**Walking dinosaur building kit**

**Who and why**
- For children of 8 and up who already own studded bricks and beams. They want a model that moves after they have built it.
- Product: a building kit for a two-legged dinosaur robot that walks, snaps its jaws and is driven from a phone.

**What it must do**
- Walk at 1 m a minute or more on a smooth floor, and not fall if stopped with either foot up.
- Move head, mouth and arms on command, whether it is walking or not.
- Hands and tail tip stay where the child sets them. Fins glow in the dark.
- Play 0.7 h on a charge from a USB-C 5 V lead. Control by Bluetooth.

**Limits**
- At most 450 mm long and 300 mm high in any head position, 150 mm wide over the feet, 650 g.
- Built without tools. No step needs more than a 50 N push.
- A hand may stop any moving part without breaking it, and can push the mouth open.
- Battery and electronics only behind screws. Nothing pushed into a hole may reach them.
- Dry indoor use. EN 71, EN IEC 62115, ASTM F963.

**Must fit the bricks children own**
- Pitch 8 mm; stud 4.8 x 1.7 mm; plate 3.2 mm, brick 9.6 mm.
- Pin hole 4.9 mm with 6.2 x 0.8 mm counterbores; cross axle 4.78 mm with 1.8 mm arms; module 1 gears.

**Business**
- 50,000 kits a year.
- Factory cost of 20 dollars or less, packed.
- We are a toy maker with our own moulding hall, tool room, printing and packing lines. Regular suppliers cover electronics assembly, motors, batteries, sheet metal, zinc castings, springs, textiles, foam and fasteners.

# The design

**What the brief loads**

At the 650 g limit the robot weighs 6.4 N. Whatever lifts it must do so every step for 0.7 h, from a battery small enough to hide in the body. The second hard case is a hand: a child will hold the jaw or an arm while the motor pulls. The third is balance, because the robot may stop on one foot.

The 20 dollar aim covers more than a hundred joints as well as the electronics. That favours few motors, no joint sensors and pieces used many times over.

**One crankshaft instead of leg servos**

A servo at each hip and knee would give a freer gait. But the knee stands about 50 mm ahead of the hip, so a knee servo would hold about 6.4 N x 0.05 m = 0.32 N m. Four such servos don't fit the cost.

I hang each leg as a four-bar linkage on one crankshaft 88 mm below the hip. The crank throw is 8 mm, the shin 56 mm from knee to crank pin, and the thigh 76 mm. The crank turns fully, since 8 + 88 is less than 56 + 76. Lifting the limit weight on an 8 mm throw takes about 0.05 N m. The two cranks stand half a turn apart.

Shin, ankle beam, heel link and foot form a stiff triangle. This saves an ankle drive, but the gait becomes a shuffle.

**Standing on one foot**

The inner rail of each foot runs 44 mm from the centre plane. On one foot the robot would topple inward. Leaning the body over that rail would take about 17° of roll and another drive. Broad solid soles that cross the centre would collide.

So each foot carries two low outriggers, whose pads stand 26 mm beyond the centre plane. The lifted foot carries its pair over the other's. On one foot the rail bears on its inner edge, 40 mm out, so each pad takes about 5.7 N x 40/66 / 2 = 1.7 N. The outriggers are acetal I-beams, 10 mm wide, tapering from 5.4 to 3 mm deep. I estimate that they give 1.3 mm, and set the pads 1.4 mm low to make up for it.

**Leg drive**

The motor is a size 130 brushed type with three 3 : 1 stages in a closed case. A 12 : 20 bevel pair and an 8 : 24 pair follow, then a 24 : 24 pair: 27 x 1.67 x 3 = 135 : 1. At 8,100 rpm the crank would turn at 60 rpm; walking pace is 40.

The driver chip limits the current to 0.91 A. At 2.6 mN m an amp above 0.1 A, and 60% efficiency, that gives 0.17 N m at the crank against about 0.06 N m needed with friction. At 0.17 N m the last gear teeth carry 0.17 / 0.012 = 14 N. A cross axle sees a little over 20 MPa in shear (torque x arm thickness / 15 mm⁴); acetal yields at about 35. That leaves out the sharp inner corners and fatigue, which have to be worked out.

**Head, mouth and arms from a second motor**

Walking and biting are separate commands, so there are two motors, each in its own copy of one motor unit. A third for the jaw would cost more and put a lead across the neck. Instead the jaw is pinned square to the neck and the skull rocks on top. An 8 mm nod crank swings the neck from 68° to 117° through 40 mm links, and struts standing on those links pull the skull. The mouth opens by about 33° and shuts once a turn.

An upright worm meshes with two 24-tooth wheels, one in front for the arms and one behind for the neck. The ratio is 27 x 1.67 x 24 = 1,080 : 1. The worm's lead angle is 7°, so it should hold the head without current.

That same locking would break something when a child pulls the jaw. Each worm wheel is therefore a slip clutch: four sprung acetal pawls, 1.6 mm thick, ride over a 12-lobed nylon star. I estimate slip at 0.06 N m one way and 0.08 the other. The driver's 0.36 A limit allows 0.18 N m, so the clutch yields first.

**Pieces and how they are made**

At this volume every plastic piece is injection-moulded. There are 127 pins in the robot, over six million a year, and most of them grip their holes by 0.04 to 0.08 mm. Moulding gives that cheaply.

- **Beams, bricks, frames and panels:** ABS, which suits stud grip. Beams are cored from both sides to a 2.2 mm web and part on their middle plane, with 0.6° of draft.
- **Pins and axles:** acetal, because they spring and slide. The lips of split pins catch in the counterbore.
- **Gears:** nylon teeth run on acetal ones. Only the 24 : 24 pair runs acetal on acetal.
- **The three large fins:** polycarbonate with phosphor, pushed on cross stubs. The three pieces that carry the stubs are acetal.

The body is built in 8 mm layers, eight on each side of the centre plane. This gives 128 mm over the feet.

**Hub, battery and leads**

One 14500 lithium-ion cell of 500 mAh lies in the hub behind the hip, with a 26 x 62 x 1.2 mm FR4 board. The board carries the radio, charger and twin motor driver. The legs draw about 0.39 A, the neck 0.14 A and the radio 0.02 A, or 0.55 A together. Over 0.7 h that takes 0.39 Ah of the 0.5 Ah.

Pin holes in the hub end at cemented guards 8.1 mm deep. Two screws close the case. The USB-C socket faces down between the belly bows.

Only the motor leads leave the hub, and none crosses a joint. The two motor plugs have 2 and 2.5 mm pitch, so they can't be swapped.

Bought parts are the motors, cell, driver, switch, connectors, steel gear pins, screws and foam pad.

**Building and service**

The factory closes the motor units and the hub. The child builds the chest round the worm, then the right wall, leg gears, leg drive and hub, and then the left wall. Rump, neck and head follow, then arms and legs, the tail and last the fins.

Walls go on in layers to keep the push low. The rear upright meets five pins at about 8 N each, or 40 N.

The motor plugs are reached behind the left rump panel. Changing the cell means taking off the left leg, rump beam and wall. Whether that will do for a rechargeable toy is a question for the buyer, still open.

**Check against the brief**

- **Size:** met. Length is 377 mm as it stands and about 390 with the neck forward, of 450 allowed; height is 248 mm, and about 260 with the head thrown back, of 300; width is 128 mm over the feet, of 150.
- **Mass:** 580 g by estimate; to be weighed.
- **Pace:** about 33 mm a turn at 40 rpm is 1.3 m a minute; to be tested. I expect rocking above 50 rpm, so the controller pulses the leg motor for 40 rpm, and shortens the pulses while the cell's voltage is high.
- **Stopped on one foot:** the pads reach past the centre plane; to be tested with the outriggers' real stiffness.
- **Separate motions, Bluetooth:** met by two motors and the hub's radio.
- **Hands and tail tip:** held by tight pins; wear to be tested.
- **Glowing fins:** met by the phosphor.
- **Play time:** 0.7 h uses 77% of the cell; to be tested. USB-C charging is met.
- **Built without tools:** met; all screws are in the factory-closed units.
- **Push of 50 N:** 40 N at the rear upright's five pins. The outer rail of each foot meets five pins and a tight peg, which leaves 10 N for the peg. Its push has to be worked out, and its grip eased if it takes more. The rail is then to be tested, as are pieces pressed on cross axles or on long rows of studs.
- **Hand on moving parts:** clutches and current limits hold the torque down; stopping each part by hand is to be tested. Pushing the mouth open is missed close to the nod crank's dead centres, where the hand has almost no lever on the clutch. I estimate a bite of 5 N at the front teeth but 25 N at the last ones, and more near those dead centres. This is the design's weakest point. The jaw must turn on its hinge against a spring instead of being fixed to the neck, so that it gives wherever the nod crank stands. The spring's force and travel have to be worked out for a finger at the last teeth; a soft one may let the jaw shake.
- **Battery access:** met at the case screws and the guarded pin holes. Missed at the motor units, whose pin holes open into the case: a nail can reach the body motor's leads, so these holes must be closed inside like the hub's. Missed at the motor ports, which are open when unplugged, so that a probe reaches their contacts. The factory must plug in both motors and shut the ports behind a screwed cover; building with the motor units tied to the hub has to be tried. That cover is to be tested with a probe, as are the gaps at the USB-C socket and the switch.
- **Standards:** to be tested, the bite first.
- **Dry indoor use:** met; it asks for no seals, and there are none.
- **Fit to existing bricks:** met in nominal size; pitch, studs, plates, bricks, pin holes, cross axles and gears use the given sizes. Studs grip by only 0.06 mm, so moulded samples are to be tried on children's own bricks.
- **Volume:** not shown yet. Moulding suits it, with many-cavity tools for the pins, but cavities and press hours have to be worked out for 50,000 kits.
- **Cost:** not costed; tools, mouldings, bought parts and packing have to be priced against the 20 dollars. One motor unit used twice, no encoders, a passive tail and shared pieces serve it.

The model that follows still has the fixed jaw, the open ports and the open motor holes. I won't release it for tooling until all three are changed.

design.py (build123d, millimetres) builds the pieces and their assembly, and ends with product, the parts list, where each made piece names the folder of its shop programs. Part 1 of 3:

FILE: design.py
"""A walking dinosaur built from a kit of moulded beams, pins, axles, gears, panels and bricks."""

import math
from collections import defaultdict
from functools import cache

from build123d import *


# ---------------------------------------------------------------- the kit's standard faces (8 mm brick and beam system)
PITCH = 8
PLAY = 0.2                      # a piece is this much shorter than its place on the grid
DRAFT = 0.6                     # on all deep walls and bores
LEAN = math.tan(math.radians(DRAFT))
GRIP, CLUTCH = 0.04, 0.06       # interference of pins and axles, and of studs; brick moulds hold each of these faces to 0.01
WALL = 1.5
BEAM_W, BEAM_T = 7.4, 7.8
HOLE, SINK, SINK_DEPTH = 4.9, 6.2, 0.8
POCKET_W, WEB, EYE = 5, 2.2, 7.3
AXLE, AXLE_ARM, LEAD_IN = 4.78, 1.8, 0.3
SMOOTH_PIN, PIN_BORE, PIN_LIP, PIN_COLLAR = 4.7, 3, 5.5, 5.9
TIGHT_PIN = HOLE + 2 * GRIP     # grips a drafted hole from its waist to its mouths
PIN_LEG, PIN_SLOT, LONG_PIN_SLOT = 6.1, (2.6, 1.4), 2.2  # the split's length, its widths at root and tip, and the closed slot of a long pin
BUSH = 7.2
STUD, STUD_H = 4.8, 1.7
PLATE, LOW, BRICK = 3.2, 6.4, 9.6
ROOF = 1.2
HOLE_H, SIDE_STUD_H, JAW_STUD_H = 5.8, 5.6, 4
TOOTH_D, TOOTH_L, TOOTH_PITCH = 4.4, 4.4, 5.3
MODULE, FACE, BACKLASH = 1, 3.7, 0.16
PINION, WHEEL, KNEE_TEETH, BEVEL_PINION, BEVEL_WHEEL = 8, 24, 20, 12, 20
BEVEL_PINION_FACES, BEVEL_WHEEL_FACES = (7.6, 11.8), (4.1, 7.9)  # front and back, from the apex
WORM_TIP, WORM_ROOT, WORM_L, WORM_PLAY = 9.8, 6, 15.8, 0.1
WHEEL_THROW = PITCH / math.sqrt(2)
CLUTCH_RIM, LOBES, STAR, PAWL_T, PAWL_AT, PAWL_NOSE, PAWL_SET = (9.6, 10.6), 12, (4, 4.4), 1.6, 5.45, 0.8, 0.08  # slip clutch in each worm wheel, by radii
CLUTCH_DISC = FACE / 2 + 0.25   # from the wheel's middle plane
NOTCH = (4.4, 1.9)              # in the wall of a slope or tile, as room for a stud
STEP, SEAM = 0.3, 0.4           # depth of the steps and seams in panels and covers, and a seam's width
L1, L2, L3, L4, L5, L6, L7, L8 = (PITCH * (k + 0.5) for k in range(8))  # middles of the layers, from the centre plane out

# ---------------------------------------------------------------- axes, as (x, z) from the hip
HIP = (0, 0)
CRANKSHAFT, CRANK, CRANK_ANGLE = (0, -88), 8, 120
IDLER, COUNTERSHAFT = (24, -88), (24, -72)
THIGH, SHIN, ANKLE_AT, HEEL_AT, ANKLE, HEEL = 76, 56, 48, 80, 48, 24
FOOT_ANGLE = math.degrees(math.atan2(ANKLE - HEEL, HEEL_AT - ANKLE_AT))
SOLE = HOLE_H + PLATE
OUTRIGGERS, OUTRIGGER_L, OUTRIGGER_DROP = (4, 12), 66, 1.4  # holes of the foot, reach, and what the robot's weight bends away
OUTRIGGER_W, OUTRIGGER_DEPTHS = 10, (5.4, 3)  # at root and tip
WORM_X, DRIVE_Z, WORM_BEARINGS = -56, -32, (32, -16)
NECK_ROOT, NOD_AXLE, NOD_ANGLE = (-72, 16), (-40, 16), 97
NECK, NECK_LEVER, JAW_AT, NOD_LINK, SKULL = 64, 24, 40, 40, 16
STRUT, STRUT_OFFSET, STRUT_AT = 44, 6, 16  # its foot stands forward of its axle, on the nod link
SHOULDER, ARM_AXLE, ARM_LEVER, ARM_LINK = (-48, 0), (-72, 0), 24, 16
FINGERS = 18.4  # from the middle of the palm
WRIST, HAND_ANGLE = (-43.4, 8), -3
RUMP_X, RUMP_BLOCKS, TAIL_X, TAIL_Z, TAIL_FRAME_X, TIP_X = 61, (-24, -48), 69, -44, 82, 167.2
HINGE_REACH = 21.2  # from the middle of a hinge plate to its pin
BOW = ((RUMP_X, -64), (32, -64), (32, -80))  # rear end, corner and foot of a belly bow
TAIL_LUGS = tuple(z - PITCH for z in RUMP_BLOCKS)
RUMP_SEATS = tuple(z - sum(RUMP_BLOCKS) / 2 for z in RUMP_BLOCKS)
THIGH_PANELS, THIGH_FLAP = (48, 65), 74
BACK_PANELS, BACK_Z = (-8, 13), 21.5
WITHERS = (-32, 32)
FINS = (((-27, 29), 0), ((18.4, 18.6), -19), ((55, -3), -25))  # root and angle of each
NAPE_STUD, NAPE_ANGLE = (33, 2), -42

# ---------------------------------------------------------------- motor unit, from its output face and shaft
MOTOR_L, MOTOR_W, MOTOR_LOW, MOTOR_HIGH = 55, 32, -10.4, 21
MOTOR_HOLES = ((12, 16), (20, 16), (36, 0), (44, 0))
MOTOR_SCREWS = ((4.4, 16.8), (50.8, -6.2))
FINE, FINE_SMALL, FINE_BIG, FINE_FACE = 0.5, 10, 30, 2.4
UPPER_AXIS = FINE * (FINE_SMALL + FINE_BIG) / 2
OUTPUT_AT, SECOND_AT, FIRST_AT, CAN_AT = 4.2, 12.2, 22, 26.2  # fronts of the three big wheels and of the can
GEAR_PIN, GEAR_PINS = 1.5, ((9.6, 0, 18), (2.2, UPPER_AXIS, 14))
SCREW, SCREW_L, SCREW_SEAT, SPIGOT, SPIGOT_L = 2.2, 9.5, 2.6, 3.6, 1
LEAD_D, LEAD_X, LOW_LEAD_X, TERMINAL_Y = 1, 49, 44, 3  # the leads leave by the top slit or by the bottom one
LEG_MOTOR_X, BODY_MOTOR_X = 12, -36

# ---------------------------------------------------------------- hub, from the hip
HUB_X, HUB_Z, HUB_W, HUB_SEAM = (19.3, 49.2), (-60, 5.5), 32, -4  # the seam lies left of the centre plane, level with the board's face
COVER_DEPTH, BASE_DEPTH = ((HUB_W - PLAY) / 2 + way * HUB_SEAM for way in (1, -1))
HUB_HOLES, BLIND, GUARD_T = ((24, 0), (24, -16), (24, -32), (36, 0), (44, 0)), 8.1, 1.2  # a guard shuts the holes at the depth BLIND
HUB_SCREWS = ((23, -8), (45.2, -46.5))
BOARD_W, BOARD_L, BOARD_T, BOARD_CUT = 26, 62, 1.2, (28.8, -51)  # the cell's leads pass the corner that is cut away
BOARD_AT = (sum(HUB_X) / 2, sum(HUB_Z) / 2)
USB_X, LAMP_AT, LAMP_D = 41, (32.2, -52), 2.4
PH_2, XH_2, PH_3 = (5.9, 4.5, 6, 2), (7.4, 5.75, 7, 2.5), (7.9, 4.8, 7.6, 2)  # JST sockets: width, thickness, length and pitch
SOCKET_DEPTH, PLUG_OUT = 4.5, 2.3
PORTS = {"body": ((42.3, -24.5), PH_2), "leg": ((42.3, -35.5), XH_2)}  # unlike, so that neither motor's plug fits the other's port
WELL_X, WELL_Z, WELL_FLOOR = 34, (-42, -18.5), 6  # the ports stand in it; it is open to the left and to the rear
CELL_D, CELL_L, CELL_AT, CELL_Y, CELL_RIBS = 14.5, 52, (35.3, -31.9), 6.9, (-24, -42)  # 14500 with its protection circuit
CELL_PORT, CELL_PAD = (25.6, -46.6), (8, 20, 3.5)  # the mouth of the cell's socket, and the foam on the board's back
SWITCH, SWITCH_AT, LEVER, LEVER_L, LEVER_AT, SWITCH_TRAVEL = (4.4, 8.6, 4.7), (43.6, -9.5), 2, 4, 2.4, 2  # C&K OS102011MA1Q
SLIDER_NECK = 4.4
DRIVER, DRIVER_AT = (4.4, 5, 1.1, 6.4), (29.9, -26.5)  # HTSSOP-16: width, length, height and span of its leads


# ---------------------------------------------------------------- plane geometry
def polar(start, length, angle):
    return start[0] + length * math.cos(math.radians(angle)), start[1] + length * math.sin(math.radians(angle))


def heading(start, end):
    return math.degrees(math.atan2(end[1] - start[1], end[0] - start[0]))


def elbow(a, to_a, b, to_b):
    """Where links from a and from b meet, on the left of the line from a to b."""
    span = math.dist(a, b)
    return polar(a, to_a, heading(a, b) + math.degrees(math.acos((to_a**2 + span**2 - to_b**2) / (2 * to_a * span))))


def row(count, start=(0, 0), angle=0):
    return [polar(start, k * PITCH, angle) for k in range(count)]


def centred(count):
    return [PITCH * (k - (count - 1) / 2) for k in range(count)]


def meshed(angle, toward, teeth, other_teeth):
    """The angle at which a gear lies in mesh with one that stands at angle."""
    return toward + 180 + 180 / other_teeth - (angle - toward) * teeth / other_teeth


# ---------------------------------------------------------------- sketches and tools that many pieces share
def figure(*points):
    """A closed outline through points; a pair of points is an arc through the first to the second."""
    with BuildSketch() as sketch:
        with BuildLine():
            here = points[0]
            for point in (*points[1:], points[0]):
                if isinstance(point[0], tuple):
                    ThreePointArc(here, *point)
                    here = point[1]
                elif math.dist(here, point) > 1e-6:
                    Line(here, point)
                    here = point
        make_face()
    face = sketch.face()
    return Sketch([face if face.normal_at().Z > 0 else -face])


def oblong(x0, x1, y0, y1):
    return figure((x0, y0), (x1, y0), (x1, y1), (x0, y1))


def disc(diameter, at=(0, 0)):
    with BuildSketch() as sketch:
        with Locations(at):
            Circle(diameter / 2)
    return sketch.sketch


def rail(start, end, width=BEAM_W):
    with BuildSketch() as sketch:
        with Locations(((start[0] + end[0]) / 2, (start[1] + end[1]) / 2)):
            SlotCenterToCenter(math.dist(start, end), width, rotation=heading(start, end))
    return sketch.sketch


def bow(start, middle, end, width):
    with BuildSketch() as sketch:
        with BuildLine():
            arc = ThreePointArc(start, middle, end)
        SlotArc(arc, width)
    return sketch.sketch


@cache
def cross(less=0.0):
    """Section of the cross axle; less is the grip of a hole for it."""
    with BuildSketch() as sketch:
        Rectangle(AXLE + 1, AXLE_ARM - less)
        Rectangle(AXLE_ARM - less, AXLE + 1)
        Circle((AXLE - less) / 2, mode=Mode.INTERSECT)
    return sketch.sketch


@cache
def pin_hole(over=0.1, land=0.0, thick=BEAM_T):
    """The room of a pin hole about z, with a counterbore at each end; the upper one runs on by over. land: a parallel stretch at its waist."""
    half, seat = thick / 2, thick / 2 - SINK_DEPTH
    mouth = HOLE / 2 + seat * LEAN
    with BuildPart() as tool:
        revolve(Plane.XZ * figure((0, -half - 0.1), (SINK / 2 + LEAN, -half - 0.1), (SINK / 2, -seat), (mouth, -seat), (HOLE / 2, -land / 2), (HOLE / 2, land / 2), (mouth, seat), (SINK / 2, seat),
                                  (SINK / 2 + (over + 0.9) * LEAN, half + over), (0, half + over)), Axis.Z)
    return tool.part


def barrel(start, end, diameter=BEAM_W):
    """A round body along x with broken edges."""
    r = diameter / 2
    with BuildPart() as body:
        revolve(figure((start, 0), (start, r - 0.3), (start + 0.3, r), (end - 0.3, r), (end, r - 0.3), (end, 0)), Axis.X)
    return body.part


def socket(start, end):
    """The room of an axle along x."""
    with BuildPart() as tool:
        extrude(Plane.YZ.offset(start) * cross(GRIP), end - start)
    return tool.part


def other_hand(part):
    with BuildPart() as piece:
        add(part)
        mirror(about=Plane.XZ, mode=Mode.REPLACE)
    return piece.part


# ---------------------------------------------------------------- beams and frames: holes along z, parted at z = 0
@cache
def axle_hole(thick=BEAM_T):
    """The room of a cross hole about z, tightest at its waist, with a lead-in at each end."""
    with BuildPart() as tool:
        extrude(cross(GRIP), thick / 2 + 0.1, taper=-DRAFT)
        extrude(Pos(0, 0, thick / 2 - LEAD_IN) * cross(GRIP), LEAD_IN + 0.1, taper=-45)
        mirror(about=Plane.XY)
    return tool.part


def liftarm(paths, holes=(), crosses=(), fills=(), bows=(), thick=BEAM_T):
    """Rails along paths, cored from both sides between their holes. crosses: (x, y, angle); fills: plain areas; bows: thin curved rails."""
    rails = [pair for path in paths for pair in zip(path, path[1:])]
    with BuildPart() as pockets:
        for pair in rails:
            extrude(Pos(0, 0, WEB / 2) * rail(*pair, POCKET_W), thick / 2, taper=-DRAFT)
        with Locations(*(point[:2] for point in (*holes, *crosses))):
            Cone(EYE / 2 + BEAM_T * LEAN, EYE / 2, BEAM_T, align=(Align.CENTER, Align.CENTER, Align.MIN), mode=Mode.SUBTRACT)
        mirror(about=Plane.XY)
    with BuildPart() as arm:
        for outline in (*(rail(*pair) for pair in rails), *fills):
            extrude(outline, thick / 2, both=True, taper=DRAFT)
        for points in bows:
            for width, height in ((2.8, 0.3 * thick), (1.5, thick / 2 - 0.2)):
                extrude(bow(*points, width), height, both=True, taper=DRAFT)
        add([pockets.part] + [Pos(*at) * pin_hole(thick=thick) for at in holes] + [Pos(x, y) * Rot(0, 0, angle) * axle_hole(thick) for x, y, angle in crosses], mode=Mode.SUBTRACT)
    return arm.part


def tight_peg(face, length=5.2):
    """Stands on the face at this z, and is pressed into a pin hole, whose draft it shares."""
    root = HOLE / 2 + GRIP / 2 + BEAM_T / 2 * LEAN
    tip = root - length * LEAN
    with BuildPart() as peg:
        revolve(Plane.XZ * figure((0, 0), (root, 0), (root, face + 0.1), (tip, face + length - 0.4), (tip - LEAD_IN, face + length), (0, face + length)), Axis.Z)
    return peg.part


def beam(count, crossed=()):
    points = row(count)
    return liftarm([(points[0], points[-1])], [p for k, p in enumerate(points) if k not in crossed], [(*points[k], 0) for k in crossed])


def make_beam_2(): return beam(2)
def make_beam_3(): return beam(3)
def make_beam_6(): return beam(6)
def make_beam_7(): return beam(7)
def make_beam_9(): return beam(9)
def make_beam_11(): return beam(11)
def make_beam_12(): return beam(12)
def make_crank(): return beam(2, crossed=[0, 1])
def make_arm_beam(): return beam(5, crossed=[0])
def make_tail_beam(): return beam(5, crossed=[0, 1])


def make_heel_link():
    points = row(HEEL // PITCH + 1)
    return liftarm([(points[0], points[-1])], points[1:-1], [(*points[0], 0), (*points[-1], FOOT_ANGLE)])


def make_ankle_beam():
    up, along = row(ANKLE // PITCH + 1, angle=90 - FOOT_ANGLE), row(5, (-3 * PITCH, 0))
    return liftarm([(along[0], along[-1]), (up[0], up[-1])], up[:-1] + along[1:3], [(*along[0], 0), (*along[-1], 0), (*up[-1], -FOOT_ANGLE)])


def make_jaw_beam():
    holes = [(-2 * PITCH, 0), (-PITCH, 0), (0, 0), (0, -PITCH)]
    with BuildPart() as piece:
        add(liftarm([(holes[0], holes[2], holes[3])], holes, bows=[((-18.4, -2.4), (-11, -8.4), (-1.6, -10.4))]))
        extrude(figure((-17.4, -3), ((-11, -8), (-3, -10)), (-3, -3)), 0.8, both=True)
    return piece.part


def make_chest_frame():
    front, rear, (top, low) = NECK_ROOT[0], NOD_AXLE[0], WORM_BEARINGS
    blocks = [(WORM_X + way * PITCH, z) for way in (-1, 1) for z in WORM_BEARINGS] + [(front, DRIVE_Z + k * PITCH) for k in (1, 2)]
    crosses = [*blocks, WITHERS, (-PITCH, 0), (PITCH, 0)]
    grid = row(9, (front, DRIVE_Z), 90) + row(7, (rear, low), 90) + row(11, ARM_AXLE) + [(WORM_X, low), (WORM_X, top)]
    holes = sorted({(round(x), round(z)) for x, z in grid} - set(crosses))
    paths = [((front, DRIVE_Z), (front, top), WITHERS), ((front, low), (rear, low), (rear, top)), (ARM_AXLE, (PITCH, 0))]
    return liftarm(paths, holes, [(*p, 0) for p in crosses], bows=[((-29.4, 30), (-23.4, 17), (-21, 2.6))])


def make_rump_beam():
    down = [(RUMP_X, -PITCH * k) for k in range(2, 9)]
    crosses = [(RUMP_X, z) for z in RUMP_BLOCKS]
    return liftarm([(*HUB_HOLES[-2:], down[0], down[-1])], [*HUB_HOLES[-2:], *(p for p in down if p not in crosses)], [(*p, 0) for p in crosses])


def make_belly_bow():
    holes = row(3, BOW[1])[1:] + [polar(BOW[1], PITCH, -90)]
    return liftarm([BOW], holes, [(*at, 0) for at in BOW], bows=[((34.6, -82), (51, -77.6), (62.4, -66.4))], thick=BEAM_T / 2)


def perpendicular_eye(part, places, crossed=False):
    """A beam with square lugs at places, each with a round or a cross hole along y."""
    mouth = HOLE / 2 + BEAM_W * LEAN
    with BuildPart() as block:
        add(part)
        for x, y, x0, x1 in places:
            extrude(oblong(x0, x1, y - BEAM_W / 2, y + BEAM_W / 2), BEAM_T / 2, both=True, taper=DRAFT)
            if crossed:
                extrude(Plane.XZ.offset(-y) * Pos(x, 0) * cross(GRIP), BEAM_W, both=True, mode=Mode.SUBTRACT)
            else:
                revolve(figure((x, y - BEAM_W), (x + mouth, y - BEAM_W), (x + HOLE / 2, y), (x + mouth, y + BEAM_W), (x, y + BEAM_W)), Axis((x, 0, 0), (0, 1, 0)), mode=Mode.SUBTRACT)
    return block.part


def make_worm_block():
    return perpendicular_eye(liftarm([((-PITCH, 0), (PITCH, 0))], crosses=[(-PITCH, 0, 0), (PITCH, 0, 0)]), [(0, 0, -5.4, 5.4)])


def make_end_block():
    return perpendicular_eye(liftarm([((PITCH, 0), (2 * PITCH, 0))], crosses=[(PITCH, 0, 0), (2 * PITCH, 0, 0)]), [(0, 0, -BEAM_W / 2, 5.4)])


def make_worm_cheek():
    """Lies inside a chest frame, on two pegs, and keeps the worm wheels on their hubs; the worm shows in its window."""
    wheels = [x - WORM_X for x, _ in (NECK_ROOT, NOD_AXLE)]
    with BuildSketch() as window:
        Rectangle(18, 8.8)
        with Locations(*((x, 0) for x in wheels)):
            Circle(8.6, mode=Mode.SUBTRACT)
    with BuildPart() as cheek:
        extrude(oblong(-22, 22, -6, 6), -2, taper=DRAFT)
        extrude(window.sketch, -2, mode=Mode.SUBTRACT)
        for x in wheels:
            extrude(rail((x, -BEAM_W), (x, PITCH)), PLAY - PITCH / 2, taper=DRAFT)
            extrude(Pos(x, 0, -2) * rail((0, -BEAM_W), (0, -6.4), POCKET_W), -2, taper=-DRAFT, mode=Mode.SUBTRACT)
            extrude(disc(HOLE + 0.3, (x, 0)), PITCH, both=True, taper=-DRAFT, mode=Mode.SUBTRACT)
            with Locations((x, PITCH)):
                add(tight_peg(0))
            extrude(disc(2.4, (x, PITCH)), PITCH, both=True, taper=-DRAFT, mode=Mode.SUBTRACT)
    return cheek.part


def make_tail_frame():
    reach, holes = TAIL_X - TAIL_FRAME_X, [(0, way * k * PITCH) for way in (-1, 1) for k in (1, 2, 3)]
    lugs = [z - TAIL_Z for z in TAIL_LUGS]
    paths = [(holes[2], holes[-1]), ((0, 0), (PITCH, 0))] + [((0, y), (reach + PITCH - 1, y)) for y in lugs]
    return perpendicular_eye(liftarm(paths, holes, [(0, 0, 0), (PITCH, 0, 0)]), [(reach, y, reach - BEAM_W / 2, reach + 4.4) for y in lugs], crossed=True)


def make_thigh():
    first, second = THIGH_PANELS
    side = row(5, (18, -PITCH)) + [(THIGH_FLAP - 2 * PITCH, -PITCH), (THIGH_FLAP - PITCH, -PITCH), (THIGH_FLAP, -PITCH)]
    seats = [(u, v) for u in THIGH_PANELS for v in (0, PITCH)]
    paths = [(side[0], side[-1]), ((first, 0), (THIGH, 0)), ((first, PITCH), (second, PITCH))]
    between = [((first + second) / 2, v) for v in (0, PITCH)]
    webs = [oblong(first - 1, second + 1, 3, 5), oblong(first - 1, THIGH_FLAP + 1, -5, -3), oblong(23, 29, -5, -2.8), oblong(37, first - 1, -5, -2.8)]
    with BuildPart() as thigh:
        add(liftarm(paths, side + seats + between + [(THIGH, 0)], fills=webs))
        add([barrel(22, 30), barrel(first - 12, first - 3.2), barrel(22, 23.4, 7.8)])
        revolve(figure((21, 0), (21, 2.6), (31, 2.45), (31, 0)), Axis.X, mode=Mode.SUBTRACT)
        add(socket(first - 12, first - 4), mode=Mode.SUBTRACT)
    return thigh.part


def connector(crossed):
    """An eye across z and an axle socket along x."""
    with BuildPart() as piece:
        extrude(disc(BEAM_W), BEAM_T / 2, both=True, taper=DRAFT)
        add(barrel(1.6, 12, BUSH))
        add(socket(4, 12), mode=Mode.SUBTRACT)
        if crossed:
            add(axle_hole(), mode=Mode.SUBTRACT)
        else:
            add(pin_hole(), mode=Mode.SUBTRACT)
    return piece.part


def make_strut_eye(): return connector(crossed=False)
def make_knee_eye(): return connector(crossed=True)


def make_wrist_link():
    holes = [(-ARM_LEVER, 0), (-ARM_LEVER - PITCH, 0), WRIST]
    return liftarm([holes[:2]], holes, fills=[disc(BEAM_W, WRIST), rail(holes[1], WRIST, 3.2)])


def make_heel_spur():
    """Takes the rear outrigger's spigot, and ties it and both rear toes to the foot's long brick, by a peg on each side of its nose."""
    holes, nose = [(-PITCH, 0), (-2 * PITCH, 0)], (-3 * PITCH, 0)
    with BuildPart() as spur:
        add(liftarm([((0, 0), holes[-1])], holes, [(0, 0, 0)], fills=[figure((-1, 3.4), (-1, 5.4), (-19, 8.4), (-19, 7.4), (-15, 3.2)), rail(holes[-1], nose, 5.2)]))
        with Locations(nose):
            add([tight_peg(BEAM_T / 2), Rot(180, 0, 0) * tight_peg(BEAM_T / 2)])
        extrude(disc(2.4, nose), 2 * PITCH, both=True, taper=-DRAFT, mode=Mode.SUBTRACT)
    return spur.part


def make_outrigger():
    """A low, tapering I-beam that reaches from a foot to beyond the centre plane, where the other foot's beam steps over it. Its spigot passes the foot's inner rail.
    On one foot the robot puts 1.7 N on each pad, which gives 1.3 mm"""
    post, thick, under, flange, half, (root, tip) = -2.4, 4.6, 0.8 - SOLE, 1.3, OUTRIGGER_W / 2, OUTRIGGER_DEPTHS
    ground = -SOLE - OUTRIGGER_DROP
    level, pad, thinned = under + root / 2, (-OUTRIGGER_L, (ground + under + tip) / 2), -40
    top = lambda x: under + root + (tip - root) * (x - post) / (-OUTRIGGER_L - post)
    bar = figure((post, under), (post, top(post)), (-OUTRIGGER_L, top(-OUTRIGGER_L)), (-OUTRIGGER_L, under))
    web = figure((post, under + flange), (post, top(post) - flange), (thinned, top(thinned) - flange), (thinned, under + flange))
    with BuildPart() as piece:
        for outline in (rail((post, 1.2), (post, under + thick / 2), thick), bar, figure((post, 2.4), (-9, top(-9) - 0.2), (post, level)), disc(under + tip - ground, pad)):
            extrude(outline, half, both=True, taper=DRAFT)
        revolve(figure((-1, 0), (-1, TIGHT_PIN / 2), (PITCH - 1, TIGHT_PIN / 2), (PITCH - PLAY, 2.2), (PITCH - PLAY, 0)), Axis.X)
        with Locations((PITCH - PLAY / 2, 0)):
            add(axle(2))
        for groove in (web, rail((post, 0), (post, level), 1.9), rail((post, 0), (PITCH - 2.4, 0), 1.7), disc(2.4, pad)):
            for way in (-1, 1):
                extrude(Pos(0, 0, way * 0.8) * groove, way * half, taper=-DRAFT, mode=Mode.SUBTRACT)
    return piece.part


def with_stubs(part, fins, origin=(0, 0)):
    """A piece with a cross stub for each of the fins, which is as strong as one of the kit's axles."""
    with BuildPart() as piece:
        add(part)
        for (x, z), angle in fins:
            place = Pos(x - origin[0], z - origin[1]) * Rot(0, 0, angle)
            extrude(place * oblong(-2.6, -0.1, -2.6, 2.6), 2.5, both=True)
            extrude(place * (Plane.YZ.offset(-1) * cross()), 7.6)
    return piece.part


def make_spine():
    front, rear = BACK_PANELS
    holes = [(x, z) for x in BACK_PANELS for z in (BACK_Z, BACK_Z - PITCH)]
    paths = [((front, BACK_Z), (front, 0), (PITCH, 0), holes[3], holes[2]), (holes[1], holes[3])]
    return with_stubs(liftarm(paths, holes, [(front, 0, 0), (PITCH, 0, 0)]), FINS[1:2])


def make_withers():
    ridge = (-13, 7.6), (-8, 10.6), (1, 10.6)
    with BuildPart() as crest:
        extrude(disc(BEAM_W), BEAM_T / 2, both=True, taper=DRAFT)
        extrude(figure((-13, 4), (-2, 2), (1, 2), *reversed(ridge)), 1.2, both=True)
        extrude(oblong(-13, 1, 4, 6.6), 1.2 + STEP, both=True)
        for pair in zip(ridge, ridge[1:]):
            extrude(rail(*pair, 1.8), BEAM_T / 2, both=True, taper=DRAFT)
    with BuildPart() as withers:
        add(with_stubs(crest.part, FINS[:1], WITHERS))
        add(axle_hole(), mode=Mode.SUBTRACT)
    return withers.part


def make_fin_block():
    """The tail's upper bearing, with a short post for the rear fin."""
    crosses = [(-k * PITCH, 0) for k in (1, 2)]
    with BuildPart() as block:
        add(perpendicular_eye(liftarm([(*crosses, (crosses[-1][0], 13.4))], crosses=[(*at, 0) for at in crosses]), [(0, 0, -5.4, BEAM_W / 2)]))
        extrude(figure((-19.5, 15.9), (-15.7, 16.3), (-15.7, 17.6), (-13.4, 22.6), (-16, 24.4), (-19.5, 21)), 2.5, both=True)
    return with_stubs(block.part, FINS[2:], (TAIL_X, RUMP_BLOCKS[0]))


def make_nape_spike():
    """Lies between the skull's bricks, under its plate, and carries the nape fin on a stud"""
    seat = Pos(*NAPE_STUD) * Rot(0, 0, NAPE_ANGLE)
    crest = polar(NAPE_STUD, -5, NAPE_ANGLE)
    with BuildPart() as spike:
        add(liftarm([((PITCH, 0), (28, 0))], [(SKULL, 0)], [(PITCH, 0, 0)]))
        extrude(figure((26, 3), crest, polar(NAPE_STUD, 15.5, NAPE_ANGLE), (37, -10), (29, -3)), 2.2, both=True)
        extrude(seat * oblong(-3, 3, -2, 0), 2.9, both=True)
        extrude(seat * (Plane.XZ.offset(1) * disc(STUD)), 1 + STUD_H, dir=Vector(*polar((0, 0), 1, NAPE_ANGLE + 90)))
    return spike.part


def make_fin():
    blade = figure((0.4, 3), (7.6, 3), (7.6, 4.2), (25, 4.2), (28, 8.2), (33.4, 10.4), (44, 30.2), ((46.6, 32.6), (44, 35)), (35.6, 35))
    with BuildPart() as fin:
        extrude(blade, 0.8, both=True)
        for rib in (((1.6, 3.4), (36, 34.2), 1.6), ((15, 10.4), (29, 23.6), 1), ((29, 25), (42, 29.4), 1), ((17, 8), (24.6, 5.4), 1)):
            extrude(rail(*rib), 1.3, both=True)
        extrude(disc(4, (11, 7)), 1.2, both=True)
        extrude(figure((37.4, 29.6), (43.6, 31.4), (43.4, 33.2), (40, 33.2)), 2, both=True, mode=Mode.SUBTRACT)
        add(barrel(0, PITCH))
        add(socket(0, 6.8), mode=Mode.SUBTRACT)
    return fin.part


# ---------------------------------------------------------------- pins, axles and bushes: along x, parted at z = 0
def pin_end(layers, diameter):
    """A split pin from its collar along +x. Its lips catch behind the last layer, and have a ramp each way; the split is widest at its root, so that 8 N push it in and 11 N pull it out.
    A long end gives into a closed slot in its first layer, which adds 6 N."""
    r, lip, tip = diameter / 2, PIN_LIP / 2 + 0.05, layers * PITCH - PLAY / 2
    catch, root, (wide, narrow) = tip - SINK_DEPTH, tip - PIN_LEG, (width / 2 for width in PIN_SLOT)
    slots = [figure((tip + 0.1, -narrow), (tip + 0.1, narrow), (root + wide, wide), ((root, 0), (root + wide, -wide)))]
    slots += [rail((1 + LONG_PIN_SLOT / 2, 0), (root - 0.8 - LONG_PIN_SLOT / 2, 0), LONG_PIN_SLOT) for _ in range(layers - 1)]
    with BuildSketch(Plane.YZ) as oval:  # with its legs closed, the pin passes the hole all round
        SlotOverall(PIN_LIP, HOLE - 0.02)
    with BuildPart() as end:
        revolve(figure((0, PIN_BORE / 2 - tip * LEAN), (0, r), (catch, r), (catch + 0.3, lip), (tip, SMOOTH_PIN / 2 + 0.03), (tip, PIN_BORE / 2)), Axis.X)
        extrude(oval.sketch, tip + 1, both=True, mode=Mode.INTERSECT)
        for slot in slots:
            extrude(slot, diameter, both=True, mode=Mode.SUBTRACT)
        revolve(oblong(0, 0.7, PIN_BORE / 2, PIN_COLLAR / 2), Axis.X)
    return end.part


def pin(diameter, layers=1, short_end=None):
    with BuildPart() as piece:
        add(pin_end(layers, diameter))
        add(pin_end(1, short_end or diameter), rotation=(0, 0, 180))
    return piece.part


def make_friction_pin(): return pin(HOLE + GRIP)
def make_long_pin(): return pin(TIGHT_PIN, 2, HOLE + GRIP)
def make_smooth_pin(): return pin(SMOOTH_PIN)
def make_long_pivot_pin(): return pin(TIGHT_PIN, 2, SMOOTH_PIN)


def make_axle_pin():
    with BuildPart() as piece:
        add(pin_end(1, HOLE + GRIP))
        with Locations((-PITCH / 2 + PLAY / 2, 0)):
            add(axle(1))
        extrude(Plane.YZ * disc(HOLE), 0.7)
    return piece.part


def make_stop_pin():
    """A smooth shank under a head that lies in a counterbore, on a cross axle."""
    seat, top = PITCH - SINK_DEPTH + 0.15, PITCH + 0.15
    with BuildPart() as piece:
        with Locations((-PITCH / 2 + PLAY / 2, 0)):
            add(axle(1))
        revolve(figure((0, 0), (0, SMOOTH_PIN / 2), (seat, SMOOTH_PIN / 2), (seat, PIN_COLLAR / 2), (top, PIN_COLLAR / 2), (top, PIN_BORE / 2), (1.2, PIN_BORE / 2 - top * LEAN), (1.2, 0)), Axis.X)
    return piece.part


def make_ball_pin():
    with BuildPart() as piece:
        add(pin_end(2, TIGHT_PIN))
        revolve(figure((0, 0), (-3.8, 0), ((-2.7, 2.9), (0, 4.2))), Axis.X)
    return piece.part


def axle(length):
    half = (length * PITCH - PLAY) / 2
    with BuildPart() as piece:
        extrude(Plane.YZ * cross(), half, both=True)
        revolve(figure((-half, 0), (-half, 1.9), (0.7 - half, 2.6), (half - 0.7, 2.6), (half, 1.9), (half, 0)), Axis.X, mode=Mode.INTERSECT)
    return piece.part


def make_axle_2(): return axle(2)
def make_axle_3(): return axle(3)
def make_axle_4(): return axle(4)
def make_axle_5(): return axle(5)
def make_axle_6(): return axle(6)
def make_axle_7(): return axle(7)
def make_axle_8(): return axle(8)
def make_axle_9(): return axle(9)
def make_axle_10(): return axle(10)


def bush(length):
    half = (length * PITCH - PLAY) / 2
    with BuildPart() as piece:
        add(barrel(-half, half, BUSH))
        revolve(figure((1.1 - half, BUSH / 2), (1.5 - half, 3.25), (half - 1.5, 3.25), (half - 1.1, BUSH / 2), (0, BUSH)), Axis.X, mode=Mode.SUBTRACT)
        add(axle_hole(2 * half), rotation=(0, 90, 0), mode=Mode.SUBTRACT)
    return piece.part


def make_half_bush(): return bush(0.5)
def make_bush(): return bush(1)


# ---------------------------------------------------------------- gears: along z, a tooth on +x
def flank(teeth, module, backlash, tip, root):
    """Radius and half angle of an involute tooth at its root, base circle, middle and tip."""
    pitch, pressure = module * teeth / 2, math.radians(20)
    base = pitch * math.cos(pressure)
    roll = lambda r: math.tan(math.acos(base / r)) - math.acos(base / r)
    half = lambda r: math.degrees((math.pi * module - backlash) / (4 * pitch) + roll(pitch) - roll(max(r, base)))
    start = max(base, root + 0.05)
    return [(r, half(r)) for r in (root, start, (start + tip) / 2, tip)]


def gear_outline(teeth, module=MODULE, backlash=BACKLASH, addendum=0.85, dedendum=1.1):
    pitch = module * teeth / 2
    steps, points = flank(teeth, module, backlash, pitch + addendum * module, pitch - dedendum * module), []
    for k in range(teeth):
        up, down = ([polar((0, 0), r, 360 * k / teeth + way * half) for r, half in steps] for way in (-1, 1))
        points += [up[0], up[1], (up[2], up[3]), down[3], (down[2], down[1]), down[0]]
    return figure(*points)


def make_gear_8():
    with BuildPart() as gear:
        extrude(gear_outline(PINION, backlash=0.3, dedendum=1), FACE / 2, both=True)
        extrude(disc(5.9), FACE / 2 + 0.1, both=True)
        add(axle_hole(), mode=Mode.SUBTRACT)
    return gear.part


def make_gear_24():
    with BuildPart() as gear:
        extrude(gear_outline(WHEEL), FACE / 2, both=True)
        for way in (-1, 1):
            extrude(Pos(0, 0, way) * disc(19.4), way * FACE, mode=Mode.SUBTRACT)
        for outline in (disc(7), *(disc(BEAM_W, polar((0, 0), WHEEL_THROW, 45 + 90 * k)) for k in range(4))):
            extrude(outline, BEAM_T / 2, both=True, taper=DRAFT)
        with PolarLocations(WHEEL_THROW, 4, 45):
            add(pin_hole(), mode=Mode.SUBTRACT)
        add(axle_hole(), mode=Mode.SUBTRACT)
    return gear.part


def make_worm_wheel():
    """The outer half of a slip clutch: four sprung pawls lie in the star of its hub, and ride over the lobes at about 0.06 N m one way and 0.08 the other."""
    (bore, rim), (valley, peak) = CLUTCH_RIM, STAR
    flank_ = math.radians(heading((valley, 0), polar((0, 0), peak, 180 / LOBES)))
    with BuildPart() as pawl:
        extrude(oblong(PAWL_AT - PAWL_T / 2, PAWL_AT + PAWL_T / 2, -math.sqrt((bore + 0.6) ** 2 - PAWL_AT**2), 1), FACE / 2, both=True)
        extrude(disc(2 * PAWL_NOSE, (valley + PAWL_NOSE / math.sin(flank_) - PAWL_SET, 0)), FACE / 2, both=True)
    with BuildPart() as wheel:
        extrude(gear_outline(WHEEL), FACE / 2, both=True)
        extrude(disc(2 * rim), BEAM_T / 2, both=True, taper=DRAFT)
        extrude(disc(2 * bore), BEAM_T / 2, both=True, taper=-DRAFT, mode=Mode.SUBTRACT)
        with PolarLocations(0, 4):
            add(pawl.part)
    return wheel.part


def make_clutch_hub():
    """A star for the pawls of a worm wheel, and a disc on which its rim turns"""
    star = figure(*(polar((0, 0), STAR[k % 2], 180 * k / LOBES) for k in range(2 * LOBES)))
    seat = CLUTCH_DISC
    with BuildPart() as hub_:
        extrude(Pos(0, 0, -seat - 0.4) * star, 2 * seat + 0.5)
        revolve(Plane.XZ * figure((0, -seat - 0.4), (STAR[0] - 0.3, -seat - 0.4), (STAR[1] + 0.1, 0.4 - seat), (STAR[1] + 0.1, BEAM_T), (0, BEAM_T)), Axis.Z, mode=Mode.INTERSECT)
        extrude(Pos(0, 0, seat) * disc(2 * CLUTCH_RIM[0] - PLAY), 1.3)
        extrude(disc(7), BEAM_T / 2, both=True, taper=DRAFT)
        add(axle_hole(), mode=Mode.SUBTRACT)
    return hub_.part


def make_knee_gear():
    with BuildPart() as gear:
        extrude(gear_outline(KNEE_TEETH, addendum=0.8, dedendum=1.8), 2.9, both=True)
        with BuildSketch():
            Circle(6.6)
            Circle(3.4, mode=Mode.SUBTRACT)
            for angle in (0, 90):
                Rectangle(14, 1.8, rotation=angle, mode=Mode.SUBTRACT)
        extrude(amount=BEAM_T, both=True, mode=Mode.SUBTRACT)
        extrude(disc(6.6), BEAM_T / 2, both=True, taper=DRAFT)
        add(axle_hole(), mode=Mode.SUBTRACT)
    return gear.part


def bevel(teeth, mate, front, back):
    """A straight bevel gear on a backing disc, with its cone's apex at the origin."""
    cone, slant = math.atan2(teeth, mate), MODULE * math.hypot(teeth, mate) / 2
    virtual = teeth / math.cos(cone)
    pitch = MODULE * virtual / 2
    steps = flank(virtual, MODULE, 2 * BACKLASH, pitch + 0.8, pitch - 1.2)
    side = [polar((-pitch, 0), r, half) for r, half in steps]
    low = [(x, -y) for x, y in side]
    section = figure((-1.6, low[0][1]), low[1], (low[2], low[3]), side[3], (side[2], side[1]), (-1.6, side[0][1]))
    way, up = Vector(math.sin(cone), 0, math.cos(cone)), Vector(math.cos(cone), 0, -math.sin(cone))
    rim, root = MODULE * teeth / 2 + 0.8 * math.cos(cone), math.tan(cone - math.atan2(1.1, slant))
    with BuildPart() as tooth:
        loft([Plane(way * slant * f, up, way) * scale(section, f, about=(0, 0, 0), mode=Mode.PRIVATE) for f in (0.4, 1.25)], ruled=True)
    with BuildPart() as gear:
        revolve(Plane.XZ * figure((0, 1), (root, 1), (root * 13, 13), (0, 13)), Axis.Z)
        with PolarLocations(0, teeth):
            add(tooth.part)
        extrude(Pos(0, 0, back - 0.9) * disc(2 * rim + 2), 0.9)
        extrude(Pos(0, 0, front) * disc(2 * rim), back - front, mode=Mode.INTERSECT)
        extrude(cross(GRIP), 2 * back, mode=Mode.SUBTRACT)
    return gear.part


def make_bevel_12(): return bevel(BEVEL_PINION, BEVEL_WHEEL, *BEVEL_PINION_FACES)
def make_bevel_20(): return bevel(BEVEL_WHEEL, BEVEL_PINION, *BEVEL_WHEEL_FACES)


def make_worm():
    """It slides on its axle, between bushes that carry its thrust."""
    lead, slope = math.pi * MODULE, math.tan(math.radians(20))
    gap = lambda r: lead / 4 + BACKLASH + (r - PITCH / 2) * slope
    inner, outer = WORM_ROOT / 2, WORM_TIP / 2 + 0.3
    with BuildPart() as groove:
        with BuildLine():
            Helix(lead, lead, PITCH / 2, direction=(1, 0, 0))
        sweep(figure((-gap(inner), inner), (gap(inner), inner), (gap(outer), outer), (-gap(outer), outer)), is_frenet=True)
    with BuildPart() as worm:
        add(barrel(-WORM_L / 2, WORM_L / 2, WORM_TIP))
        for k in range(-4, 3):
            with Locations(((k + 0.5) * lead, 0, 0)):
                add(groove.part, mode=Mode.SUBTRACT)
        extrude(Plane.YZ * cross(-WORM_PLAY), WORM_L, both=True, mode=Mode.SUBTRACT)
    return worm.part


# ---------------------------------------------------------------- bricks, plates and slopes: studs up, underside at z = 0
def footprint(long, wide, inset=0.0):
    x, y = (long * PITCH - PLAY) / 2 - inset, (wide * PITCH - PLAY) / 2 - inset
    return oblong(-x, x, -y, y)


INSET = (PITCH - PLAY - STUD + CLUTCH) / 2  # the wall that touches the studs below


def grips(long, wide, height):
    """The pins or tubes under a brick, which press the studs below against its walls."""
    between = lambda count: centred(count - 1) if count > 1 else [0]
    thin = min(long, wide) == 1
    diameter = (PITCH if thin else PITCH * math.sqrt(2)) - STUD + CLUTCH
    with BuildPart() as one:
        extrude(disc(diameter), height, taper=-DRAFT)
        if not thin:
            extrude(disc(4.5), height, taper=DRAFT, mode=Mode.SUBTRACT)
    return [Pos(x, y) * one.part for x in between(long) for y in between(wide) if long * wide > 1]


def studs(places):
    with BuildPart() as one:
        extrude(Pos(0, 0, -0.5) * disc(STUD), STUD_H + 0.5)
        chamfer(one.edges().sort_by(Axis.Z)[-1], 0.15)
    return [place * one.part for place in places]


def brick(long, wide, height=BRICK, studded=True, waist=0.0, side_studs=()):
    """waist: the height of the parting line and of the side studs, which are (x, y, the way they point)."""
    with BuildPart() as piece:
        extrude(Pos(0, 0, waist) * footprint(long, wide), height - waist, taper=DRAFT)
        if waist:
            extrude(Pos(0, 0, waist) * footprint(long, wide), -waist, taper=DRAFT)
        extrude(footprint(long, wide, INSET), height - ROOF, taper=DRAFT, mode=Mode.SUBTRACT)
        add(grips(long, wide, height - ROOF + 0.3)
            + studs([Pos(x, y, height) for x in centred(long) for y in centred(wide) if studded] + [Pos(x, y, waist) * Rot(0, 0, way) * Rot(0, 90, 0) for x, y, way in side_studs]))
    return piece.part


def stud_brick(long, waist):
    """Two studs wide, with studs on both sides and on the front end."""
    sides = [(x, way * PITCH, way * 90) for x in centred(long) for way in (-1, 1)]
    return brick(long, 2, waist=waist, side_studs=sides + [(-long * PITCH / 2, y, 180) for y in centred(2)])


TILE_NOTCHES, SLOPE_NOTCHES = centred(2)[1:], centred(4)[:2]


def notched(part, places):
    """Opens both walls of a piece that is one stud wide, at each x of places."""
    with BuildPart() as piece:
        add(part)
        for x in places:
            extrude(oblong(x - NOTCH[0] / 2, x + NOTCH[0] / 2, -PITCH, PITCH), NOTCH[1], taper=2, mode=Mode.SUBTRACT)
    return piece.part


def make_plate_1x6(): return brick(6, 1, PLATE)
def make_plate_1x8(): return brick(8, 1, PLATE)
def make_plate_1x12(): return brick(12, 1, PLATE)
def make_plate_2x2(): return brick(2, 2, PLATE)
def make_plate_2x4(): return brick(4, 2, PLATE)
def make_plate_2x6(): return brick(6, 2, PLATE)
def make_plate_4x4(): return brick(4, 4, PLATE)
def make_tile_1x1(): return brick(1, 1, PLATE, studded=False)
def make_tile_1x2(): return notched(brick(2, 1, PLATE, studded=False), TILE_NOTCHES)
def make_tile_2x4(): return brick(4, 2, PLATE, studded=False)
def make_low_brick_1x8(): return brick(8, 1, LOW)
def make_low_brick_2x3(): return brick(3, 2, LOW)
def make_low_brick_2x6(): return brick(6, 2, LOW)
def make_stud_brick_2x4(): return stud_brick(4, SIDE_STUD_H)
def make_stud_brick_2x6(): return stud_brick(6, SIDE_STUD_H)
def make_jaw_brick(): return stud_brick(6, JAW_STUD_H)
def make_cheek_brick(): return brick(3, 1, waist=SIDE_STUD_H, side_studs=[(x, -PITCH / 2, -90) for x in centred(3)])
def make_eye_brick(): return brick(2, 4, waist=SIDE_STUD_H, side_studs=[(PITCH / 2, way * 2 * PITCH, way * 90) for way in (-1, 1)])


def make_grille():
    with BuildPart() as grille:
        add(brick(2, 1, PLATE, studded=False))
        with Locations((0, 0, PLATE)):
            with GridLocations(3.3, 0, 4, 1):
                Box(2, 4.6, 2 * ROOF, mode=Mode.SUBTRACT)
    return grille.part


def holed(body, long, holes, middle=0.0):
    """Gives a brick that is one stud wide its stud channel, the cores between its holes, its studs and the holes."""
    half, width = (long * PITCH - PLAY) / 2 - INSET, (STUD - CLUTCH) / 2
    cores = [(x - 0.7, x + 0.7) for x in centred(long)]
    cores[0], cores[-1] = (cores[0][0] if middle else 0.1 - half, cores[0][1]), (cores[-1][0], half - 0.1)
    with BuildPart() as piece:
        add(body)
        extrude(Pos(middle, 0) * footprint(long, 1, INSET), 2.2, mode=Mode.SUBTRACT)
        for x0, x1 in cores:
            extrude(Pos(middle, 0, 2) * oblong(x0, x1, 0.1 - width, width - 0.1), BRICK - ROOF - 2, taper=DRAFT, mode=Mode.SUBTRACT)
        add([Pos(middle, 0) * grip for grip in grips(long, 1, 2.4)] + studs([Pos(middle + x, 0, BRICK) for x in centred(long)]))
        with Locations(*(Pos(x, 0, HOLE_H) * Rot(90, 0, 0) for x in holes)):
            add(pin_hole(), mode=Mode.SUBTRACT)
    return piece.part


def holed_brick(long):
    with BuildPart() as body:
        extrude(footprint(long, 1), BRICK, taper=DRAFT)
    return holed(body.part, long, centred(long - 1))


def make_holed_brick_4(): return holed_brick(4)
def make_holed_brick_8(): return holed_brick(8)
def make_holed_brick_12(): return holed_brick(12)


TOE_SOLE = ((-17, -1.8), (-6, -PLATE), (-0.3, -PLATE), (-0.1, 0), (17, 0))


def make_toe():
    with BuildPart() as body:
        extrude(Pos(0, 0, -PLATE) * footprint(4, 1), BRICK + PLATE, taper=DRAFT)
        extrude(Plane.XZ * figure(*TOE_SOLE, (17, BRICK), (-1, BRICK), (-17, 3)), PITCH, both=True, mode=Mode.INTERSECT)
    with BuildPart() as core:
        extrude(Pos(0, 0, -PLATE - 0.1) * oblong(-14.3, -3.8, -2.4, 2.4), BRICK + PLATE, taper=DRAFT)
        extrude(Plane.XZ * figure((-17, -4), (-1, -4), (-1, BRICK - WALL), (-17, 3 - WALL)), PITCH, both=True, mode=Mode.INTERSECT)
    with BuildPart() as toe:
        add(holed(body.part, 2, (0, PITCH), PITCH))
        add(core.part, mode=Mode.SUBTRACT)
    return toe.part


def ring_plate(long, wide, reach):
    """A plate with a pin hole on a neck at its end; the hole is at the origin."""
    middle = -reach
    with BuildPart() as piece:
        with Locations((middle, 0)):
            add(brick(long, wide, PLATE))
        extrude(figure((middle + long * PITCH / 2 - 1, -6), (0, -3), (0, 3), (middle + long * PITCH / 2 - 1, 6)), 2.9)
        extrude(disc(BEAM_W + 0.2), BEAM_T, taper=DRAFT)
        with Locations((0, 0, BEAM_T / 2)):
            add(pin_hole(land=2.8), mode=Mode.SUBTRACT)
    return piece.part


def make_hinge_plate(): return ring_plate(4, 2, HINGE_REACH)
def make_wrist_plate(): return ring_plate(1, 2, 11)


def tooth(length=TOOTH_L, diameter=TOOTH_D):
    """A pointed tooth from x = 0 toward -x."""
    with BuildPart() as piece:
        revolve(figure((0, 0), (0, diameter / 2), ((-0.55 * length, 0.36 * diameter), (-length, 0.25)), (-length, 0)), Axis.X)
    return piece.part


def make_tooth_plate():
    with BuildPart() as piece:
        add(brick(1, 2, PLATE, waist=TOOTH_D / 2))
        with Locations(*((-PITCH / 2, k * TOOTH_PITCH, TOOTH_D / 2) for k in (-1, 0, 1))):
            add(tooth())
            Box(1, 3, 1.8)
    return piece.part


def make_thumb():
    with BuildPart() as piece:
        add(brick(1, 1, PLATE, waist=1))
        with Locations((-PITCH / 2, 0, 1)):
            add(tooth(6.2))
            Box(1, 3, 1.8)
    return piece.part


def make_palm():
    """Palm and finger plate in one, with the knuckle as a fixed bar"""
    knuckle = -(FINGERS + PITCH / 2) / 2
    with BuildPart() as palm:
        add(brick(2, 3, PLATE, waist=PLATE / 2))
        with Locations((-FINGERS, 0)):
            add(brick(1, 2, PLATE, waist=PLATE / 2))
        with Locations(Pos(knuckle, 0, PLATE / 2) * Rot(90, 0, 0)):
            Cylinder(1.6, 15)
            with Locations(*((0, 0, y) for y in (-6.4, -2.2, 2.2, 6.4))):
                Cylinder(2.2, 2.6)
        for y, x0, x1 in ((-6.4, knuckle, -7.4), (6.4, knuckle, -7.4), (-2.2, 3.4 - FINGERS, knuckle), (2.2, 3.4 - FINGERS, knuckle)):
            extrude(Pos(0, 0, PLATE / 2) * oblong(x0, x1, y - 1, y + 1), 1.3, both=True)
    return palm.part


def roof(*points, across=False):
    """All that lies under a line of (x, z), or of (y, z) if across."""
    last = points[-1][1] if isinstance(points[-1][0], tuple) else points[-1]
    return (Plane.YZ if across else Plane.XZ) * figure((points[0][0], -5), *points, (last[0], -5))


def shell(plan, roofs, inner=None, block=None, sockets=(), tops=(), crown=1.4):
    """A cover that stands on studs: a drafted plan under its roofs, hollow below. block: the size of a plain brick's underside; sockets: single tubes; tops: studs."""
    def body(outline, drop):
        with BuildPart() as solid:
            extrude(outline, 26, taper=DRAFT)
            for face in roofs:
                extrude(Pos(0, 0, -drop) * face, 70, both=True, mode=Mode.INTERSECT)
        return solid.part

    with BuildPart() as room:
        add(body(inner or footprint(*block, INSET), crown))
        if block and block != (1, 1):
            add(grips(*block, 26), mode=Mode.SUBTRACT)
        for at in sockets:
            extrude(disc(6.8, at), 26, taper=-DRAFT, mode=Mode.SUBTRACT)
    with BuildPart() as piece:
        add(body(plan, 0))
        add(room.part, mode=Mode.SUBTRACT)
        for at in sockets:
            with BuildPart(mode=Mode.SUBTRACT):
                add(body(disc(STUD - CLUTCH, at), crown))
        if tops:
            add(studs([Pos(*at) for at in tops]))
    return piece.part


def slope(long, wide, *line, **more):
    return shell(footprint(long, wide), [roof(*line)], block=(long, wide), **more)


def make_slope_1x2(): return slope(2, 1, (-9, 3), (0, LOW), (9, LOW), tops=[(PITCH / 2, 0, LOW)])
def make_slope_1x4(): return notched(slope(4, 1, (-17, 2.9), (2, LOW), (17, LOW)), SLOPE_NOTCHES)
def make_curved_slope(): return slope(2, 2, (-9, LOW), ((2, 5.6), (9, 2.4)))
def make_crown(): return slope(3, 2, (-13, 0.8), ((-4, 4.6), (5, 6)), (13, 6))
def make_crest(): return slope(1, 2, (-5, 8), (1, 8), (5, 11))
def make_chin(): return slope(1, 2, (-5, 2.9), (5, 6))


def make_snout():
    with BuildPart() as snout:
        add(slope(2, 2, (-9, 5.6), ((1, 5.2), (9, 2.4))))
        with Locations(*((0.05 - (2 * PITCH - PLAY) / 2 + 0.1, k * TOOTH_PITCH, TOOTH_D / 2) for k in (-1, 0, 1))):
            add(tooth())
    return snout.part


def make_nape_fin():
    return shell(oblong(-3.9, 11, -3.9, 3.9), [roof((-5, 7.4), (-2, 7.6), (12, 2.8)), roof((-5, 3), (-1, 9), (1, 9), (5, 3), across=True)], oblong(-2.4, 9.5, -2.4, 2.4), sockets=[(0, 0)], crown=1.8)


def make_tail_blade():
    return shell(footprint(1, 2), [roof((-4.2, 3), (-4.2, 23), (-3, 23), ((1.6, 13), (4.2, 3))), roof((-8.4, 3), (-1, 24), (1, 24), (8.4, 3), across=True)], footprint(1, 2, INSET), crown=4.6)


def make_nose():
    plan = lambda w: figure((-55.9 + w, w - 7.9), (-24.1 - w, w - 14), (-24.1 - w, 14 - w), (-55.9 + w, 7.9 - w))
    return shell(plan(0), [roof((-57, 4.8), (-33, 12.6), (-30, 14.4), (-23, 14.4)), roof((-15, 8), (-7, 15), (7, 15), (15, 8), across=True)], plan(1.45), sockets=[(-44, 4), (-28, -4)], crown=1.7)

def make_left_lip():
    plan = lambda w: figure((-47.9 + w, w - 3.9), (-8.1 - w, w - 3.9), (-8.1 - w, 13.2 - w), (-42 + w / 2, 13.2 - w), (-47.9 + w, 6 - w / 2))
    top, (x, y) = 7.4, (-18, 3.9)  # the seams cross at x, y
    with BuildPart() as lip:
        add(shell(plan(0), [roof((-49, PLATE), (-31.8, PLATE), ((-27, 6.2), (-20, top)), (-7, top))], plan(1.45), sockets=[(-36, 0), (-12, 0)], tops=[(u, 1.8, PLATE) for u in (-44, -36)], crown=1.3))
        for seam in (oblong(x - SEAM / 2, x + SEAM / 2, -5, 14), oblong(x, -7, y - SEAM / 2, y + SEAM / 2)):
            extrude(Pos(0, 0, top) * seam, -STEP, mode=Mode.SUBTRACT)
    return lip.part


def make_left_jaw():
    plan = lambda w: figure((-56 + w / 2, w - 3.9), (-8.1 - w, w - 3.9), (-8.1 - w, 3.9 - w), (-60 + 1.8 * w, 3.9 - w))
    line = (-61, 2.6), ((-52, 4.4), (-45, 4.8)), (-44.8, 5.2), ((-38, 7), (-30.4, 7.4)), (-30.2, 7.8), (-7, 7.8)
    return shell(plan(0), [roof(*line)], plan(1.45), sockets=[(-44, 0), (-28, 0), (-12, 0)])


def make_left_cheek():
    plan = lambda w: figure((w - 7.9, w - 5.2), (23.4 - w, w - 7), (23.4 - w, 1.4 - w * 0.7), (1 - w * 0.2, 9.6 - w), (w - 7.9, 9.6 - w))
    return shell(plan(0), [roof((-8, 7), (2.6, 7), (11, 2), across=True)], plan(1.45), sockets=[(-4, 0), (4, 0)], tops=[(-4, -1, 7)])


def make_left_hand():
    plan = lambda w: figure((-7.9 + 1.3 * w, w - 11.9), (7.9 - w, w - 11.9), (7.9 - w, 11.9 - w), (w - 0.1, 11.9 - w))
    with BuildPart() as piece:
        add(shell(plan(0), [roof((-9, PLATE), (9, PLATE))], plan(1.45), sockets=[(4, -8), (4, 8)], tops=[(4, y, PLATE) for y in centred(3)], crown=ROOF))
        for y in centred(3):
            extrude(disc(STUD + 0.5, (-4, y)), STUD_H + 0.2, mode=Mode.SUBTRACT)
    return piece.part


def make_right_lip(): return other_hand(make_left_lip())
def make_right_jaw(): return other_hand(make_left_jaw())
def make_right_cheek(): return other_hand(make_left_cheek())
def make_right_hand(): return other_hand(make_left_hand())


def make_tail_tile():
    return shell(footprint(4, 1), [roof((-17, 4), (-8, 4), (17, 3.2))], block=(4, 1), tops=[(-12, 0, 4)], crown=1.3)


def make_eye():
    with BuildPart() as eye:
        revolve(Plane.XZ * figure(((STUD - CLUTCH) / 2, 0), (3.9, 0), (3.9, 1.6), ((2.9, 4), (0.5, 5)), (0, 5), (0, 2.4), ((STUD - CLUTCH) / 2, 2.4)), Axis.Z)
    return eye.part


def keel(long, cored, *line):
    """A slope that hangs under bricks, drawn upside down: open toward them, with four studs on posts."""
    corners = [(x, y) for x in centred(long)[-2:] for y in centred(2)]
    with BuildPart() as posts:
        for at in corners:
            extrude(disc(5.6, at), BRICK, taper=-DRAFT)
        extrude(Pos(0, 0, -0.5) * roof(*line), PITCH, both=True, mode=Mode.INTERSECT)
    with BuildPart() as piece:
        add(shell(footprint(long, 2), [roof(*line)], footprint(long, 2, WALL)))
        add([posts.part] + studs([Pos(*at) * Rot(180, 0, 0) for at in corners]))
        for at in corners:
            extrude(Pos(0, 0, -STUD_H) * disc(2.8, at), STUD_H + cored, taper=DRAFT, mode=Mode.SUBTRACT)
    return piece.part


def make_keel(): return keel(3, 5, (-13, 1.2), (5, 8.6), (13, 8.6))
def make_throat(): return keel(2, 1, (-9, 3.4), ((0, 3.6), (9, 1.8)))


# ---------------------------------------------------------------- fairing panels: along x, seated on z = 0, pin hole at the origin
LONG_ARCH = ((4.6, 3), (-4, 10.6), (-19, 14.2))
OUTER_BACK_ARCH, INNER_BACK_ARCH = ((4.6, 7.6), (-2, 11.4), (-10, 13)), ((4.6, 4), (-2, 8.6), (-12, 10.4))
ARM_ARCH = ((3, 8), (11, 7), (16.6, 3.8))
NAPE_ARCH = ((2, 3.5), (11, 2.4), (17.6, -1.4))
RUMP_ARCH = ((3.6, 5.4), (-5, 10.4), (-18, 13))
SKIN = 1.4
BOSS, PEG_BOSS, PEG = 8.1, 5.6, 3.8


def vault(arch, less=0.0):
    """The cylinder along x through the three (y, z) of arch, less a wall."""
    with BuildLine() as line:
        arc = ThreePointArc(*arch)
    with BuildPart() as body:
        extrude(Plane.YZ * disc(2 * (arc.radius - less), tuple(arc.arc_center)[:2]), 90, both=True)
    return body.part


def panel(arch, plan, root=None, bosses=(), dimples=(), floor=2.0, steps=()):
    """A curved skin with an end wall at x = root and bosses down to its seat. steps: outlines in which its face lies lower."""
    with BuildPart() as inside:
        for diameter, at in bosses:
            extrude(disc(diameter, at), 20, taper=-DRAFT)
        if root is not None:
            span = plan.bounding_box()
            extrude(Pos(0, 0, floor) * oblong(root + 0.4, root + 1.6, span.min.Y + 0.4 if span.min.Y < 0 else 4.3, span.max.Y - 0.4), 16, taper=-DRAFT)
        add(vault(arch, SKIN / 2 - 0.2), mode=Mode.INTERSECT)
    with BuildPart() as skin:
        extrude(Pos(0, 0, floor - 4) * plan, 24)
        add(vault(arch), mode=Mode.INTERSECT)
        with Locations(*(Pos(x, y, z) for x, y, z in dimples)):
            Sphere(5, mode=Mode.SUBTRACT)
        for outline in steps:
            with BuildPart(mode=Mode.SUBTRACT):
                extrude(outline, 24)
                add(vault(arch, STEP), mode=Mode.SUBTRACT)
        add(vault(arch, SKIN), mode=Mode.SUBTRACT)
        add(inside.part)
    return skin.part


def height_on(arch, y):
    with BuildLine():
        arc = ThreePointArc(*arch)
    return arc.arc_center.Y + math.sqrt(arc.radius**2 - (y - arc.arc_center.X) ** 2)


def dimple(arch, x, y):
    return x, y, height_on(arch, y) + 4.55


def pinned(part, peg, room):
    """Adds the pin hole at the origin, and beside it a hollow peg that keeps the panel from turning on its pin"""
    fit = SMOOTH_PIN / 2
    with BuildPart() as piece:
        add(part)
        extrude(Pos(0, 0, BEAM_T / 2) * disc(BEAM_W), BEAM_T / 2, taper=DRAFT)
        with Locations((0, 0, BEAM_T / 2)):
            add(pin_hole(8), mode=Mode.SUBTRACT)
        revolve(Pos(*peg) * (Plane.XZ * figure((0, 0.5), (0, -PEG), (fit - 0.25, -PEG), (fit, 0.4 - PEG), (fit + 0.04, 0.5))), Axis((*peg, 0), (0, 0, 1)))
        extrude(Pos(0, 0, -PEG) * disc(2.6, peg), PEG + room, taper=DRAFT, mode=Mode.SUBTRACT)
    return piece.part


def long_panel(arch, plan, dimple_y, *steps):
    peg = (0, -PITCH)
    return pinned(panel(arch, plan, -12, [(BOSS, (0, 0)), (PEG_BOSS, peg)], [dimple(arch, 0, dimple_y)], steps=steps), peg, height_on(arch, -PITCH) - 2.6)


def make_left_long_panel(): return long_panel(LONG_ARCH, figure((-12, -19), (42, -18), (44, -14.6), (32, -0.6), (4.6, 4.6), (-12, 4.6)), -14.6, oblong(-13, 8.5, -20, -17))
def make_left_back_panel(): return long_panel(OUTER_BACK_ARCH, figure((-12, -11), (39, -11), (40, -8), (33, -1), (4.6, 4.6), (-12, 4.6)), -7, oblong(-6, 41, -12, -9.4))
def make_left_loin_panel(): return long_panel(INNER_BACK_ARCH, figure((-12, -12), (37, -12), (42, -8.4), (37, -3), (4.6, 4.6), (-12, 4.6)), -7)
